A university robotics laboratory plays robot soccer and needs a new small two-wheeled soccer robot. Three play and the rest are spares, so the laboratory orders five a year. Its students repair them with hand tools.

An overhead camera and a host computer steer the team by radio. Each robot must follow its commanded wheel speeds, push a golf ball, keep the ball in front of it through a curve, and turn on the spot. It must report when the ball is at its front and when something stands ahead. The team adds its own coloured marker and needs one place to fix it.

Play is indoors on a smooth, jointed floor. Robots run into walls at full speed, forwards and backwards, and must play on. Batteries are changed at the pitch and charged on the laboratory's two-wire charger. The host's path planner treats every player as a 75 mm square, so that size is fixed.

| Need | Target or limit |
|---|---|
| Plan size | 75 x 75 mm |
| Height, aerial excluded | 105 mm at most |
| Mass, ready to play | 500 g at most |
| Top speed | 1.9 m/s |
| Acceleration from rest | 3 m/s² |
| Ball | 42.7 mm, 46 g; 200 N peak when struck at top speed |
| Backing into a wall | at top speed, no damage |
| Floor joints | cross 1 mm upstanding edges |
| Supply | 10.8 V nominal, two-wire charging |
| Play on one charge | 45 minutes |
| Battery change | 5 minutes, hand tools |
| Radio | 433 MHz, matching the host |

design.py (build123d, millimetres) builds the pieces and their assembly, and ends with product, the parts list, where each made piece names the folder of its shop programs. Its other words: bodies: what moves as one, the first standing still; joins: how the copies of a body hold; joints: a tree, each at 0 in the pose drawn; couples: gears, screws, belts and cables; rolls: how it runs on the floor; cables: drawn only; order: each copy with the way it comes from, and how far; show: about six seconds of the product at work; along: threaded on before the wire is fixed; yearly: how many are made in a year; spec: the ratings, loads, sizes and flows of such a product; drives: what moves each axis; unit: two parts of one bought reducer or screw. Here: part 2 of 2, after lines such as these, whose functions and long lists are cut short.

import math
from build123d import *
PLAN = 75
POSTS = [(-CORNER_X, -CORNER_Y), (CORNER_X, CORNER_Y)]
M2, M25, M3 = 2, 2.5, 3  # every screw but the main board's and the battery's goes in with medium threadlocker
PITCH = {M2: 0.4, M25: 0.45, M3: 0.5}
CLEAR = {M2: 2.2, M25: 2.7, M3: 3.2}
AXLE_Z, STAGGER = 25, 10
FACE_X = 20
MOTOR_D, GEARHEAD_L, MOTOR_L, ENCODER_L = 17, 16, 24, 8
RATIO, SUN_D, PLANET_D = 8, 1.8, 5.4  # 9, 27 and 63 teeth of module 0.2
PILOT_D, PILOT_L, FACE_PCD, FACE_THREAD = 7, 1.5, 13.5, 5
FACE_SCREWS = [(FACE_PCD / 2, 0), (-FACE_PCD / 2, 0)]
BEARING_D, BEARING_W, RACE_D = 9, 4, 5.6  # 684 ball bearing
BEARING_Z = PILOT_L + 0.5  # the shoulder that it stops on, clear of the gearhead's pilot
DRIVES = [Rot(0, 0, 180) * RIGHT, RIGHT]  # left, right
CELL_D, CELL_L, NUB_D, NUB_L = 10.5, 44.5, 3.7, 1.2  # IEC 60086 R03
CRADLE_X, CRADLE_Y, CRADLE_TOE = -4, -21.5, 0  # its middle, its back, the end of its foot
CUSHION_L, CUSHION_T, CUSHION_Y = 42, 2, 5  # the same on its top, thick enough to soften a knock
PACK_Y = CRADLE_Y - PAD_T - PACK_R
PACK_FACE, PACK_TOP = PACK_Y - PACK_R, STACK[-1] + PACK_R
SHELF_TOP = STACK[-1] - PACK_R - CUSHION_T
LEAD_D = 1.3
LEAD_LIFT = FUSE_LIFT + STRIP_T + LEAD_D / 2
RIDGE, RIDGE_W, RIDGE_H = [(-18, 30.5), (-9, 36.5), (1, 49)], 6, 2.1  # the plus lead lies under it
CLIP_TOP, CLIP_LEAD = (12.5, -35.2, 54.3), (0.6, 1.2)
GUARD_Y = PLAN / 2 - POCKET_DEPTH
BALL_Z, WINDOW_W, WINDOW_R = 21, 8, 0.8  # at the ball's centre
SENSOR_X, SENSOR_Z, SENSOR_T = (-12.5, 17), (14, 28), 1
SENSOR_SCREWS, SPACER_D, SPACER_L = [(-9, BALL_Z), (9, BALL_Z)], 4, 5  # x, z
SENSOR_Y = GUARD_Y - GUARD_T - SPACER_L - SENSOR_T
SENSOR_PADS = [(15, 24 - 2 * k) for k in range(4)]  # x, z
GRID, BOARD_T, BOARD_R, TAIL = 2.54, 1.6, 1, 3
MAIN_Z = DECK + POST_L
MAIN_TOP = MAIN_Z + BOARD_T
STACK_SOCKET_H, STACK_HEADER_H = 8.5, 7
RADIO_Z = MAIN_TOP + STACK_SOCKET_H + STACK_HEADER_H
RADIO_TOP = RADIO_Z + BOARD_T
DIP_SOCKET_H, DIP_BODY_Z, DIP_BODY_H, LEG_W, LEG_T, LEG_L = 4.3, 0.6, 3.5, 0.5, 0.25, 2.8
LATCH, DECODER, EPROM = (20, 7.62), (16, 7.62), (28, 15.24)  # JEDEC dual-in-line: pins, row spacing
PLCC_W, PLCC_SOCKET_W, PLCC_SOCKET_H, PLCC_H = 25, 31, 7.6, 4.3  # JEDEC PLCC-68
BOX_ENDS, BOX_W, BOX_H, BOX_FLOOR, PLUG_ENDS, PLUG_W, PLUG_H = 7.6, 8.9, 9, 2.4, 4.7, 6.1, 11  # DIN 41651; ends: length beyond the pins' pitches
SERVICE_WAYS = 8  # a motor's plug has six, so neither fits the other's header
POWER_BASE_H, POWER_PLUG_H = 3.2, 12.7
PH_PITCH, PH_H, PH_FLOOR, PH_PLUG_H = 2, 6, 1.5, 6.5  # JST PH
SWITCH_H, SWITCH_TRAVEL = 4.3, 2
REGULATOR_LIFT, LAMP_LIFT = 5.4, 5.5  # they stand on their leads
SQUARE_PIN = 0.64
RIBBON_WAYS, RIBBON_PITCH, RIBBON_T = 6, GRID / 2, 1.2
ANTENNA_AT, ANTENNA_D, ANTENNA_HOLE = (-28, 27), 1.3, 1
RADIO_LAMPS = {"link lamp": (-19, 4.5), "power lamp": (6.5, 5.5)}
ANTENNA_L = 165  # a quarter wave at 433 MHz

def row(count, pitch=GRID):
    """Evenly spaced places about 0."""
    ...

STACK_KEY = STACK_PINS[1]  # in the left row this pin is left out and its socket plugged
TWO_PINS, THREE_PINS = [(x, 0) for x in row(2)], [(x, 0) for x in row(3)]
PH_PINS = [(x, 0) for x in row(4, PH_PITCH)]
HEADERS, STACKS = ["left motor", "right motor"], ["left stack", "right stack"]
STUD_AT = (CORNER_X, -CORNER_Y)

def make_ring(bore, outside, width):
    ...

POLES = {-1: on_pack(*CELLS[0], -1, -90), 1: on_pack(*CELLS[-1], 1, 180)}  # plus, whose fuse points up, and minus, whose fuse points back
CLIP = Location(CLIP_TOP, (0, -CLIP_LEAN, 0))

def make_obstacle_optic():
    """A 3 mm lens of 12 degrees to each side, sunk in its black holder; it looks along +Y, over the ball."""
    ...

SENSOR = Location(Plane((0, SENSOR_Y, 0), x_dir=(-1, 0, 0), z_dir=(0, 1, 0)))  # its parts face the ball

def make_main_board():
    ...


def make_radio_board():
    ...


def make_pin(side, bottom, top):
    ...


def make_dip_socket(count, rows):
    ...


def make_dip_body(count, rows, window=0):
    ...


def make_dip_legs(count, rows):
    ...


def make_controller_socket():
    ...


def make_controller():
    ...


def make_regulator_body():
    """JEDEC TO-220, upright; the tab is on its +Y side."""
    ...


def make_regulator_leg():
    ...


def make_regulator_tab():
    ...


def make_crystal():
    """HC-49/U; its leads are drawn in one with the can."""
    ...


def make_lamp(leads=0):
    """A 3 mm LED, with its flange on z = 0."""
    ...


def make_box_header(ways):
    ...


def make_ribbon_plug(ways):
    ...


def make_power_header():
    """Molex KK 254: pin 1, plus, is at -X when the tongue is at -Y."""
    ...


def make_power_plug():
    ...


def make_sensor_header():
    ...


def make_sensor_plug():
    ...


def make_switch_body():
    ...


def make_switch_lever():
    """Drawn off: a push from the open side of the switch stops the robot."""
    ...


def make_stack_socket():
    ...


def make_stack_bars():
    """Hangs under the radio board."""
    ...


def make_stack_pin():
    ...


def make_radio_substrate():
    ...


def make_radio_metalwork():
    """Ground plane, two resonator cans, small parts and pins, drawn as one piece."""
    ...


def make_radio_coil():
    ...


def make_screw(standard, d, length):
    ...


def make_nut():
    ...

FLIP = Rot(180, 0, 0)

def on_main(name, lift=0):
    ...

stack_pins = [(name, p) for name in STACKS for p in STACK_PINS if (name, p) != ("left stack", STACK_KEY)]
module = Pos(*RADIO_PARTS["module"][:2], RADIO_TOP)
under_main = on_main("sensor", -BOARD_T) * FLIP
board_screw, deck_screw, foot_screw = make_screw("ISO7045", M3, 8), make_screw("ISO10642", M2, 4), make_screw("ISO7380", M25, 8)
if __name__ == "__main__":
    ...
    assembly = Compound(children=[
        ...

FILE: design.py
        *[SENSOR * Pos(*p, SENSOR_T) * make_ring(CLEAR[M2], SPACER_D, SPACER_L) for p in SENSOR_SCREWS],  # Sensor spacer
        *[SENSOR * Pos(*p) * FLIP * make_screw("ISO7045", M2, 8) for p in SENSOR_SCREWS],  # Sensor screw
        Pos(0, 0, MAIN_Z) * make_main_board(),  # Main board-1
        *[Pos(*p, MAIN_TOP) * board_screw for p in POSTS],  # Board screw
        Pos(*STUD_AT, MAIN_Z) * FLIP * make_screw("ISO7380", M3, 10),  # Marker stud-1
        Pos(*STUD_AT, MAIN_TOP) * make_nut(),  # Stud nut-1
        on_main("controller") * make_controller_socket(),  # Controller socket-1
        on_main("controller", PLCC_SOCKET_H - PLCC_H) * make_controller(),  # Controller-1
        on_main("latch") * make_dip_socket(*LATCH),  # Latch socket-1
        on_main("latch", DIP_SOCKET_H) * make_dip_body(*LATCH),  # Latch chip-1
        on_main("latch", DIP_SOCKET_H) * make_dip_legs(*LATCH),  # Latch legs-1
        on_main("decoder") * make_dip_socket(*DECODER),  # Decoder socket-1
        on_main("decoder", DIP_SOCKET_H) * make_dip_body(*DECODER),  # Decoder chip-1
        on_main("decoder", DIP_SOCKET_H) * make_dip_legs(*DECODER),  # Decoder legs-1
        on_main("eprom") * make_dip_socket(*EPROM),  # Memory socket-1
        on_main("eprom", DIP_SOCKET_H) * make_dip_body(*EPROM, window=7),  # Memory chip-1
        on_main("eprom", DIP_SOCKET_H) * make_dip_legs(*EPROM),  # Memory legs-1
        on_main("regulator") * make_regulator_body(),  # Regulator-1
        on_main("regulator") * make_regulator_tab(),  # Regulator tab-1
        *[on_main("regulator") * Pos(*p) * make_regulator_leg() for p in THREE_PINS[::2]],  # Regulator leg
        on_main("crystal") * make_crystal(),  # Crystal-1
        on_main("lamp", LAMP_LIFT) * make_lamp(),  # Status lamp-1
        *[on_main("lamp") * Pos(*p) * make_pin(0.5, -TAIL, LAMP_LIFT) for p in TWO_PINS],  # Lamp lead
        on_main("power") * make_power_header(),  # Power header-1
        on_main("power", POWER_BASE_H) * make_power_plug(),  # Power plug-1
        on_main("switch") * make_switch_body(),  # Power switch-1
        on_main("switch") * make_switch_lever(),  # Switch lever-1
        *[on_main(name) * make_box_header(RIBBON_WAYS) for name in HEADERS],  # Box header
        *[on_main(name, BOX_FLOOR) * make_ribbon_plug(RIBBON_WAYS) for name in HEADERS],  # Ribbon plug
        on_main("service") * make_box_header(SERVICE_WAYS),  # Service header-1
        on_main("service", BOX_FLOOR) * make_ribbon_plug(SERVICE_WAYS),  # Service plug-1
        on_main("obstacle lamp") * make_obstacle_optic(),  # Obstacle lamp-1
        on_main("obstacle eye") * make_obstacle_optic(),  # Obstacle eye-1
        under_main * make_sensor_header(),  # Sensor header-1
        under_main * Pos(0, 0, PH_FLOOR) * make_sensor_plug(),  # Sensor plug-1
        *[on_main(name) * make_stack_socket() for name in STACKS],  # Stack socket
        *[on_main(name, RADIO_Z - MAIN_TOP) * make_stack_bars() for name in STACKS],  # Stack header
        *[on_main(name, RADIO_Z - MAIN_TOP) * Pos(*p) * make_stack_pin() for name, p in stack_pins],  # Stack pin
        on_main("left stack", STACK_SOCKET_H) * Pos(*STACK_KEY) * make_pin(SQUARE_PIN, -6.5, 0),  # Stack key-1
        Pos(0, 0, RADIO_Z) * make_radio_board(),  # Radio board-1
        *[Pos(*at, RADIO_TOP) * make_lamp(leads=4) for at in RADIO_LAMPS.values()],  # Radio lamp
        module * make_radio_substrate(),  # Radio module-1
        module * make_radio_metalwork(),  # Radio cans-1
        module * make_radio_coil(),  # Radio coil-1
    ])


# ---------------------------------------------------------------- cables


def wire(d, finish, *stations):
    """A cable through (point, heading) stations on the frame."""
    return {"d": d, "finish": finish, "through": [["frame", [round(v, 2) for v in Vector(p)], [round(v, 3) for v in Vector(h).normalized()]] for p, h in stations]}


def ribbon(*stations):
    """The cores of a flat cable, side by side, through (point, heading, across) stations."""
    return [wire(RIBBON_T, "black rubber", *[(Vector(p) + Vector(a).normalized() * k, h) for p, h, a in stations]) for k in row(RIBBON_WAYS, RIBBON_PITCH)]


def out_of_encoder(side):
    """The ribbon leaves the encoder at 52 degrees and turns outward between wheel and pack; its cores are parted for this turn."""
    out = Vector(0, side * math.cos(math.radians(52)), math.sin(math.radians(52)))
    start = Vector(side * (GEARHEAD_L + MOTOR_L + ENCODER_L / 2 - FACE_X), side * STAGGER, AXLE_Z) + out * MOTOR_D / 2
    return [(start, out, (-side, 0, 0)), (start + (out + Vector(side, 0, 0)) * 7, (side, 0, 0), out)]


def at_pole(end, along):
    """A station of the lead that is soldered to a pole's fuse, so far from the fuse's cell."""
    return (POLES[end] * Pos(along, 0, LEAD_LIFT)).position, -Plane(POLES[end]).x_dir


def through_clip_tape(depth):
    return (CLIP * Pos(*CLIP_LEAD, -depth)).position, -Plane(CLIP).z_dir


def twisted(path, phase, turns=2.5, steps=15):
    """Stations of one wire of a pair that is twisted about path."""
    def point(t):
        along, angle = path % t, 2 * math.pi * turns * t + phase
        side = along.cross(Vector(0, 1, 0)).normalized()
        return path @ t + (side * math.cos(angle) + along.cross(side) * math.sin(angle)) * (LEAD_D / 2 + 0.05)
    return [(point(k / steps), point(min(k / steps + 0.002, 1)) - point(max(k / steps - 0.002, 0))) for k in range(1, steps + 1)]


POWER_TOP = on_main("power", POWER_BASE_H + POWER_PLUG_H - 0.6).position
ARCH = Spline(POWER_TOP + (0, 0, 2), (32.2, -26.6, 80.2), (28, -28, 82), (22.4, -31, 78), (18.8, -34.3, 69.2), (14, -35, 60.8),
              tangents=[(0, 0, 1), (-0.6, 0.15, -0.8)])  # stays inside the plan
UNDER_TAPE = [Vector(x, PACK_FACE - LEAD_D / 2 - 0.1, z) for x, z in RIDGE]
LOOP_Y = PACK_FACE - 0.9
LEFT_PLUG = on_main("left motor", BOX_FLOOR + PLUG_H - 2.2).position + (PLUG_W / 2 - 0.4, 0, 0)
RIGHT_PLUG = on_main("right motor", BOX_FLOOR + PLUG_H).position
SENSOR_PLUG = on_main("sensor", -BOARD_T - PH_FLOOR - PH_PLUG_H).position

# Rails: 10.8 V from the nine cells (12.6 V fresh), through a 1.5 A fuse on each pole, the power plug, the slide switch, a 2 A fuse and a transistor
#        that blocks a reversed pack; 1.35 A at most. The switch cuts both drives.
#        5 V from the 7805, 0.2 A, for controller, memory, decoder, radio, encoders and sensors.
# Each motor has its own DRV8871 bridge (3.6 A, 0.57 ohm) under the main board, which chops at 0.58 A in a start, a stall or a reversal and then loses 0.2 W.
#        The 74LS139 steers pulse and direction to it. The controller backs a motor that its encoder shows blocked off to the rated 0.3 A after 2 s.
# Left motor: bridge U6; its encoder: controller inputs CT0I and CT1I; six-way ribbon, 1 A, up the right edge.
# Right motor: bridge U7; its encoder: CT2I and CT3I; six-way ribbon, 1 A, round the left wheel.
# Ball sensor: analogue input 0; four wires to the plug under the main board. Obstacle eye, on the main board: analogue input 1.
#        The controller pulses both infrared lamps, 35 mA each, and takes the dark reading from the lit one.
# Radio: the serial port, through a buffer under the radio board and the stacking headers; a cable in the service header, in place of its blank plug, overrides it.
# There are no brakes: the bridges short the motors between pulses and during a reset.
cables = [
    wire(LEAD_D, "red plastic",  # plus: power plug, twisted pair, under the tape, a slack loop, the lowest cell's fuse
         (POWER_TOP + (-GRID / 2, 0, 0), (0, 0, 1)), *twisted(ARCH, 0), ((7, -34, 55.8), (-0.72, 0, -0.7)),
         (UNDER_TAPE[2], UNDER_TAPE[1] - UNDER_TAPE[2]), (UNDER_TAPE[1] + (-0.15, 0, 0.15), UNDER_TAPE[0] - UNDER_TAPE[2]), (UNDER_TAPE[0], UNDER_TAPE[0] - UNDER_TAPE[1]),
         ((-19.3, LOOP_Y, 26), (0.4, 0, -1)), ((-15.5, LOOP_Y, 19.3), (0, 0, -1)), ((-20.5, LOOP_Y, 14.8), (-1, 0, 0)), ((-27, LOOP_Y - 1, 22.5), (-0.25, 0, 1)),
         ((-28, LOOP_Y - 1.5, 29), (0, 0, 1)), ((-28, PACK_Y - 4, 33), (0, 1, 0)), at_pole(-1, 15), at_pole(-1, CELL_D)),
    wire(LEAD_D, "black plastic",  # minus: power plug, twisted pair, through the clip's tape, under the band, the foremost cell's fuse
         (POWER_TOP + (GRID / 2, 0, 0), (0, 0, 1)), *twisted(ARCH, math.pi), through_clip_tape(-1), through_clip_tape(8),
         ((18.5, -34, 41), (1, 0, -0.3)), ((23, -29, 41), (0, 1, 0.15)), at_pole(1, 37), at_pole(1, CELL_D)),
    *ribbon(*out_of_encoder(-1), ((-37.5, -13.5, 37.5), (-0.5, 1, 0.1), (0, -0.15, 1)), ((-39, 0, 41), (0, 0.85, 0.55), (0, -0.55, 0.85)),
            ((-39.5, 6.3, 52), (0, 0, 1), (0, -1, 0)), ((-39.5, 3, 65), (0, -0.33, 1), (0, -1, -0.33)), ((-37.8, -1, 75.5), (0.4, -0.2, 1), (0, -1, -0.2)),
            ((-28, -1, 84), (1, 0, 0.3), (0, -1, 0)), ((-17.5, -3, 84), (1, -0.6, -0.5), (-0.5, -1, 0.1)), ((-11, -8, 77), (0.5, -0.4, -1), (-1, -0.4, -0.35)),
            (RIGHT_PLUG, (0, 0, -1), (-1, 0, 0))),
    *ribbon(*out_of_encoder(1), ((37.5, 20, 41), (0.7, 0.1, 0.7), (-0.45, 0.83, 0.33)), ((39.3, 21.5, 50), (0, 0, 1), (0, 1, 0)), (LEFT_PLUG + (3.6, 0, -3.6), (0, 0, 1), (0, 1, 0)), (LEFT_PLUG, (-1, 0, 0), (0, 1, 0))),
    *[wire(0.8, colour, (SENSOR_PLUG + (dx, 0, 0), (0, 0, -1)), ((25.5 + dx / 2, 25.5, 31), (0, -0.6, -1)), ((x + 3, SENSOR_Y - 0.4, z), (-1, 0, 0)), ((x, SENSOR_Y - 0.4, z), (-1, 0, 0)))
      for (dx, _), (x, z), colour in zip(PH_PINS, SENSOR_PADS, ("red plastic", "white plastic", "yellow plastic", "black plastic"))],
    wire(ANTENNA_D, "#d6d27a plastic", ((*ANTENNA_AT, RADIO_TOP), (0, 0, 1)), ((-32.3, 27, 87), (-0.15, 0, 1)), ((-33.3, 27, 102), (0, 0, 1)), ((-31, 27, RADIO_TOP + ANTENNA_L), (0, 0, 1))),
]


# ---------------------------------------------------------------- product


def made(name, material, finish, **more):
    return {name: {"folder": name.lower().replace(" ", "_"), "material": material, "finish": finish, **more}}


def bought(title, *parts, **more):
    """The pieces (name, material, finish, grams) of one bought item."""
    return {name: {"bought": title, "material": material, "finish": finish, "grams": grams, **more} for name, material, finish, grams in parts}


def copies(name, *numbers):
    return [f"{name}-{n}" for n in numbers]


def put(names, way=(0, 0, 1), travel=30):
    return {"put": [names] if isinstance(names, str) else names, "from": list(way), "travel": travel}


def wound(name):
    return {"put": [name], "in_place": "wound"}


def drive_steps(n, side):
    out, back = (side, 0, 0), (-side, 0, 0)
    return [
        {"group": f"wheel {n}", "steps": [{"put": [f"Wheel-{n}"]}, put(f"Hub-{n}", back), put(f"Tyre-{n}", out)]},
        {"group": f"drive {n}", "steps": [
            {"put": [f"Motor bracket-{n}"]}, put(copies("Dowel", 2 * n - 1, 2 * n), (0, 0, -1)),
            put([f"Bearing outer ring-{n}", f"Bearing inner ring-{n}"], out),
            put([f"{name}-{n}" for name in ("Gearhead housing", "Gearhead output", "Motor stator", "Motor rotor", "Encoder")], back),
            put(copies("Gearhead screw", 2 * n - 1, 2 * n), out), put(f"@wheel {n}", out), put(f"Set screw-{n}")]},
        put(f"@drive {n}", travel=60), put(copies("Bracket screw", 2 * n - 1, 2 * n), (0, 0, -1)),
    ]


GEARMOTOR = "DC motor 17 x 24, 12 V, 4.2 mNm, with planetary gearbox 8:1, 4 mm hardened shaft, and magnetic encoder, 2 x 16 pulses"
BLUE_TAPE = "PVC insulating tape, blue"
ALU, BLACK = "aluminium 5052-H32", "black plastic"
WHEEL_RPM, RATED_NM, PEAK_NM = 730, 0.027, 0.05  # the controller's top speed; torque at 0.3 A and at 0.55 A, just under the bridge's limit; gearing 81% efficient
WHEELS = {"left": 1, "right": 2}
SOLDERED = [["Controller socket-1"], ["Latch socket-1"], ["Decoder socket-1"], ["Memory socket-1"], ["Crystal-1"], ["Power header-1"], ["Regulator tab-1", "Regulator-1", *copies("Regulator leg", 1, 2)],
            [*copies("Lamp lead", 1, 2), "Status lamp-1"], ["Power switch-1", "Switch lever-1"], ["Service header-1"], ["Obstacle lamp-1"], ["Obstacle eye-1"],
            *[[c] for c in copies("Box header", 1, 2) + copies("Stack socket", 1, 2)]]
HEADER_PINS = {1: copies("Stack pin", *range(1, 6)), 2: copies("Stack pin", *range(6, 12))}
END_TAPES = ["Left end tape-1", "Right end tape-1"]

product = {
    "name": "Soccer micro-robot",
    "yearly": 5,
    "pieces": {
        **made("Base plate", ALU, "aluminium"),
        **made("Post", "aluminium 6061-T6", "aluminium"),
        **made("Skid", "acetal (POM)", BLACK),
        **made("Motor bracket", "aluminium 6061-T6", "aluminium"),
        **made("Hub", "brass C360", "brass"),
        **made("Wheel", "acetal (POM)", "#e9e2cc plastic"),
        **made("Pack cradle", ALU, "aluminium"),
        **made("Pack pad", "foam", "black foam"),
        **made("Pack cushion", "foam", "black foam"),
        **made("Insulator", "PET", "white plastic"),
        **made("Sensor bracket", ALU, "aluminium"),
        **made("Sensor board", "FR4", "#c2bb7e plastic"),
        **made("Main board", "FR4", "#c2bb7e plastic"),
        **made("Radio board", "FR4", "#eeeadb plastic"),
        "Post screw": {"bought": "ISO10642 M3x8"}, "Board screw": {"bought": "ISO7045 M3x8"}, "Marker stud": {"bought": "ISO7380 M3x10"}, "Stud nut": {"bought": "ISO4032 M3"},
        "Skid screw": {"bought": "ISO10642 M2x4"}, "Bracket screw": {"bought": "ISO7380 M2.5x8"}, "Deck screw": {"bought": "ISO10642 M2x4"}, "Dowel": {"bought": "ISO2338 2.5x6"},
        "Gearhead screw": {"bought": "ISO4762 M2x10"}, "Set screw": {"bought": "ISO4026 M2x3"}, "Sensor screw": {"bought": "ISO7045 M2x8"},
        "Cradle screw": {"bought": "ISO7380 M3x8"}, "Cradle nut": {"bought": "CLINCH M3"},
        "Bearing outer ring": {"bought": "BEARING 684"}, "Bearing inner ring": {"bought": "BEARING 684"},
        "Radio lamp": {"bought": "LED 3", "finish": "red plastic"},
        **bought(GEARMOTOR, ("Gearhead housing", "steel", "steel", 14),
                 threads=[{"male": False, "d": M2, "pitch": PITCH[M2], "from": [x, y, 0], "to": [x, y, -FACE_THREAD]} for x, y in FACE_SCREWS]),
        **bought(GEARMOTOR, ("Gearhead output", "steel", "steel", 6), ("Motor stator", "steel", "blackened steel", 22), ("Motor rotor", "copper", "copper", 5), ("Encoder", "PBT", BLACK, 3)),
        **bought("NiMH cell AAA, 1.2 V 700 mAh", ("Cell", "steel", "#24443a plastic", 12.5)),
        **bought("flat rubber ring, 42.5 bore x 5 x 2, 60 Shore A", ("Tyre", "rubber NR", "black rubber", 1.7)),
        **bought("round spacer M2 x 5, bore 2.2, outside 4, nylon", ("Sensor spacer", "PA6", "white plastic", 0.05)),
        **bought("battery tab, nickel-plated steel strip 4 x 0.15", ("Cell link", "steel", "nickel", 0.07)),
        **bought("resettable strap fuse, 1.5 A 15 V", ("Pack fuse", "steel", "nickel", 0.2)),
        **bought(BLUE_TAPE, ("Pack wrap", "PVC", "#2a4888 plastic", 3.2), ("Pack band", "PVC", "#2a4888 plastic", 1.1),
                 ("Lead tape", "PVC", "#3558a8 plastic", 0.6), flexible=True),
        **bought("PVC insulating tape, black", ("Left end tape", "PVC", BLACK, 0.9), ("Right end tape", "PVC", BLACK, 0.9), flexible=True),
        **bought("PVC insulating tape, navy", ("Clip tape", "PVC", "#1c2c50 plastic", 0.2)),
        **bought("paper clip 33 mm", ("Paper clip", "steel", "nickel", 0.5)),
        **bought("PLCC-68 socket", ("Controller socket", "PBT", BLACK, 7)),
        **bought("80C552 microcontroller, PLCC-68, 5 V", ("Controller", "epoxy", BLACK, 4.8)),
        **bought("DIP-20 socket", ("Latch socket", "PBT", BLACK, 1.2)),
        **bought("DIP-16 socket", ("Decoder socket", "PBT", BLACK, 1)),
        **bought("DIP-28 socket", ("Memory socket", "PBT", BLACK, 2.2)),
        **bought("74LS573 octal transparent latch, DIP-20", ("Latch chip", "epoxy", BLACK, 1.1), ("Latch legs", "copper", "tin", 0.25)),
        **bought("74LS139 dual 1-of-4 decoder, DIP-16", ("Decoder chip", "epoxy", BLACK, 0.9), ("Decoder legs", "copper", "tin", 0.2)),
        **bought("27C256 EPROM, 32 KB, DIP-28", ("Memory chip", "ceramic", "#3c3438 plastic", 6.5), ("Memory legs", "copper", "tin", 0.35)),
        **bought("L7805 regulator, 5 V 1.5 A, TO-220", ("Regulator", "epoxy", BLACK, 0.5), ("Regulator tab", "copper", "tin", 1.4), ("Regulator leg", "copper", "tin", 0.04)),
        **bought("crystal 11.0592 MHz, HC-49/U", ("Crystal", "nickel", "nickel", 1)),
        **bought("red LED, 3 mm, 20 mA", ("Status lamp", "epoxy", "red plastic", 0.1), ("Lamp lead", "steel", "tin", 0.02)),
        **bought("KK 2.54 header, 2 ways, 4 A", ("Power header", "PA6", "#efeedd plastic", 0.3)),
        **bought("KK 2.54 crimp plug, 2 ways, 4 A", ("Power plug", "PA6", "#efeedd plastic", 0.4)),
        **bought("slide switch SPDT, 10 x 5, lever 5, 2 A 30 V", ("Power switch", "PBT", BLACK, 0.5), ("Switch lever", "POM", BLACK, 0.05)),
        **bought("box header 2x3, 2.54 mm pitch, 1 A", ("Box header", "PBT", BLACK, 1.1)),
        **bought("IDC plug 2x3, 2.54 mm pitch, 1 A", ("Ribbon plug", "PBT", BLACK, 1)),
        **bought("box header 2x4, 2.54 mm pitch, 1 A", ("Service header", "PBT", BLACK, 1.3)),
        **bought("IDC plug 2x4, 2.54 mm pitch, blank", ("Service plug", "PBT", BLACK, 1.2)),
        **bought("CNY70 reflective sensor with daylight filter", ("Ball sensor", "epoxy", BLACK, 0.5)),
        **bought("infrared LED SFH4350, 3 mm, 100 mA, in a right-angle holder", ("Obstacle lamp", "PA6", BLACK, 0.25)),
        **bought("phototransistor SFH309FA with daylight filter, 3 mm, in a right-angle holder", ("Obstacle eye", "PA6", BLACK, 0.25)),
        **bought("polarising key for a 2.54 mm socket", ("Stack key", "PA6", "white plastic", 0.01)),
        **bought("JST PH header, 4 ways", ("Sensor header", "PA6", "white plastic", 0.2)),
        **bought("JST PH crimp plug, 4 ways", ("Sensor plug", "PA6", "white plastic", 0.2)),
        **bought("pin socket 1x6, 2.54 mm pitch, 8.5 mm high", ("Stack socket", "PBT", BLACK, 0.5)),
        **bought("stacking pin header 1x6, 2.54 mm pitch, 7 mm stack", ("Stack header", "PBT", BLACK, 0.25), ("Stack pin", "brass", "gold", 0.06)),
        **bought("radio transceiver module BiM-433, 5 V 15 mA", ("Radio module", "FR4", "#6e2f22 plastic", 3.5), ("Radio cans", "steel", "tin", 3), ("Radio coil", "copper", "copper", 0.1)),
    },
    "bodies": {
        "frame": ["Base plate-1"],
        **{f"{side} wheel": [f"{name}-{n}" for name in ("Wheel", "Tyre", "Hub", "Set screw", "Gearhead output", "Bearing inner ring")] for side, n in WHEELS.items()},
        **{f"{side} rotor": [f"Motor rotor-{n}"] for side, n in WHEELS.items()},
        "switch lever": ["Switch lever-1"],
    },
    "joins": [
        *[[f"{a}-{n}", f"{b}-{n}", "press"] for n in (1, 2) for a, b in (("Hub", "Wheel"), ("Tyre", "Wheel"))],
        *[[f"Bearing outer ring-{n}", f"Motor bracket-{n}", "glue"] for n in (1, 2)],  # retaining compound
        *[[f"Dowel-{n}", f"Motor bracket-{(n + 1) // 2}", "press"] for n in (1, 2, 3, 4)],
        *[[nut, "Pack cradle-1", "press"] for nut in copies("Cradle nut", 1, 2)],
        *[[f"Cell link-{n}", cell, "weld"] for n in range(1, 9) for cell in copies("Cell", n, n + 1)],  # spot welds
        ["Pack fuse-1", "Cell-1", "weld"], ["Pack fuse-2", "Cell-9", "weld"],
        # Tapes, pads and insulator stick by their own adhesive
        *[["Pack wrap-1", f"Cell-{n}", "glue"] for n in range(1, 10)],
        *[[tape, "Cell-5", "glue"] for tape in END_TAPES],
        *[[foam, other, "glue"] for foam in ("Pack pad-1", "Pack cushion-1") for other in ("Pack wrap-1", "Pack cradle-1")],
        ["Pack band-1", "Pack cradle-1", "glue"], ["Pack band-1", "Insulator-1", "glue"], ["Insulator-1", "Pack wrap-1", "glue"],
        ["Lead tape-1", "Pack wrap-1", "glue"], ["Clip tape-1", "Cell-4", "glue"], ["Paper clip-1", "Clip tape-1", "glue"],
        ["Ball sensor-1", "Sensor board-1", "solder"],
        *[[unit[0], "Main board-1", "solder"] for unit in SOLDERED + [["Sensor header-1"]]],
        *[[part, "Radio board-1", "solder"] for part in ["Radio cans-1", *copies("Radio lamp", 1, 2), *HEADER_PINS[1], *HEADER_PINS[2]]],
        *[[leg, "Main board-1", "solder"] for leg in ["Lamp lead-2", *copies("Regulator leg", 1, 2)]],
        # Chips, plugs and the radio board sit in spring contacts and pull out by hand
        *[[pin, f"Stack socket-{n}", "press"] for n, pins in HEADER_PINS.items() for pin in pins],
        *[[f"{chip} legs-1", f"{chip} socket-1", "press"] for chip in ("Latch", "Decoder", "Memory")],
        *[[f"Ribbon plug-{n}", f"Box header-{n}", "press"] for n in (1, 2)],
        ["Service plug-1", "Service header-1", "press"], ["Stack key-1", "Stack socket-1", "press"],
        ["Controller-1", "Controller socket-1", "press"], ["Power plug-1", "Power header-1", "press"], ["Sensor plug-1", "Sensor header-1", "press"],
    ],
    "joints": [
        *[{"name": f"{side} {part}", "type": "hinge", "on": "frame", "moves": f"{side} {part}", "at": list((DRIVES[n - 1] * Pos(0, 0, z)).position), "axis": [-1, 0, 0]}
          for side, n in WHEELS.items() for part, z in (("wheel", BEARING_Z + BEARING_W / 2), ("rotor", -GEARHEAD_L - MOTOR_L / 2))],
        {"name": "power switch", "type": "slide", "on": "frame", "moves": "switch lever", "at": list(on_main("switch", SWITCH_H).position), "axis": [-1, 0, 0], "range": [0, SWITCH_TRAVEL]},
    ],
    "couples": [{"follows": f"{side} rotor", "drive": f"{side} wheel", "ratio": RATIO, "between": [f"Motor rotor-{n}", f"Gearhead output-{n}"], "unit": True} for side, n in WHEELS.items()],
    "drives": [{"joint": f"{side} wheel", "by": [f"Motor stator-{n}", f"Motor rotor-{n}"], "rated": RATED_NM, "peak": PEAK_NM, "speed": WHEEL_RPM * 6} for side, n in WHEELS.items()],
    "rolls": {"along": [0, 1, 0], "wheels": [[f"{side} wheel", f"Tyre-{n}"] for side, n in WHEELS.items()]},
    "cables": cables,
    "order": [
        {"put": ["Base plate-1"]}, put(copies("Skid", 1, 2), (0, 0, -1)), put(copies("Skid screw", 1, 2), (0, 0, -1)),
        *drive_steps(1, -1), *drive_steps(2, 1),
        put(copies("Post", 1, 2)), put(copies("Post screw", 1, 2), (0, 0, -1)),
        {"group": "ball sensor", "steps": [{"put": ["Sensor board-1"]}, put("Ball sensor-1", (0, 1, 0))]},
        {"group": "pusher", "steps": [{"put": ["Sensor bracket-1"]}, put(copies("Sensor spacer", 1, 2), (0, -1, 0)), put("@ball sensor", (0, -1, 0)), put(copies("Sensor screw", 1, 2), (0, -1, 0))]},
        put("@pusher", (0, 1, 0)), put(copies("Deck screw", 1, 2), (0, 0, -1)),
        {"group": "main board", "steps": [
            {"put": ["Main board-1"]}, *[put(unit) for unit in SOLDERED], put("Sensor header-1", (0, 0, -1)), put("Marker stud-1", (0, 0, -1)), put("Stud nut-1"),
            put("Stack key-1"), put("Controller-1"), *[put([f"{chip} chip-1", f"{chip} legs-1"]) for chip in ("Latch", "Decoder", "Memory")]]},
        put("@main board"), put(copies("Board screw", 1, 2)),
        put("Sensor plug-1", (0, 0, -1), 8), put(copies("Ribbon plug", 1, 2)), put("Service plug-1"),
        {"group": "radio", "steps": [{"put": ["Radio board-1"]}, *[put([f"Stack header-{n}", *pins], (0, 0, -1)) for n, pins in HEADER_PINS.items()],
                                     put(copies("Radio lamp", 1, 2)), put(["Radio module-1", "Radio cans-1", "Radio coil-1"])]},
        put("@radio"),
        {"group": "pack", "steps": [
            {"put": ["Cell-1"]}, *[put(f"Cell-{n}") for n in range(2, 10)], put(copies("Cell link", 1, 3, 5, 7), (1, 0, 0)), put(copies("Cell link", 2, 4, 6, 8), (-1, 0, 0)),
            put("Pack fuse-1", (-1, 0, 0)), put("Pack fuse-2", (1, 0, 0)), *[wound(tape) for tape in ("Pack wrap-1", *END_TAPES, "Lead tape-1")],
            put("Paper clip-1", (0, -1, 0)), wound("Clip tape-1"), put("Insulator-1")]},
        {"group": "battery", "steps": [
            {"put": ["Pack cradle-1"]}, put(copies("Cradle nut", 1, 2), travel=10), put("Pack pad-1", (0, -1, 0)), put("Pack cushion-1"), put("@pack", (0, -1, 1)), wound("Pack band-1")]},
        put("@battery", (0, -1, 0), PLAN), put(copies("Cradle screw", 1, 2), (0, 0, -1)), put("Power plug-1"),
    ],
    "show": [
        {"move": {"power switch": SWITCH_TRAVEL}, "seconds": 0.5},
        {"light": True, "seconds": 0.5},
        {"move": {"roll": -50}, "seconds": 1.2},
        {"move": {"roll": 120}, "seconds": 1.8},
        {"move": {"roll": 0}, "seconds": 2},
    ],
    "spec": {"grams": 410, "volts": 10.8,
             "loads": [{"on": "Sensor bracket-1", "newtons": 200, "way": [0, -1, 0], "at": [0, GUARD_Y, BALL_Z]},  # a golf ball struck at 1.9 m/s
                       {"on": "Pack cradle-1", "newtons": 160, "way": [0, -1, 0], "at": [CRADLE_X, CUSHION_Y, SHELF_TOP]}]},  # the pack, when the base backs into a wall at that speed
}
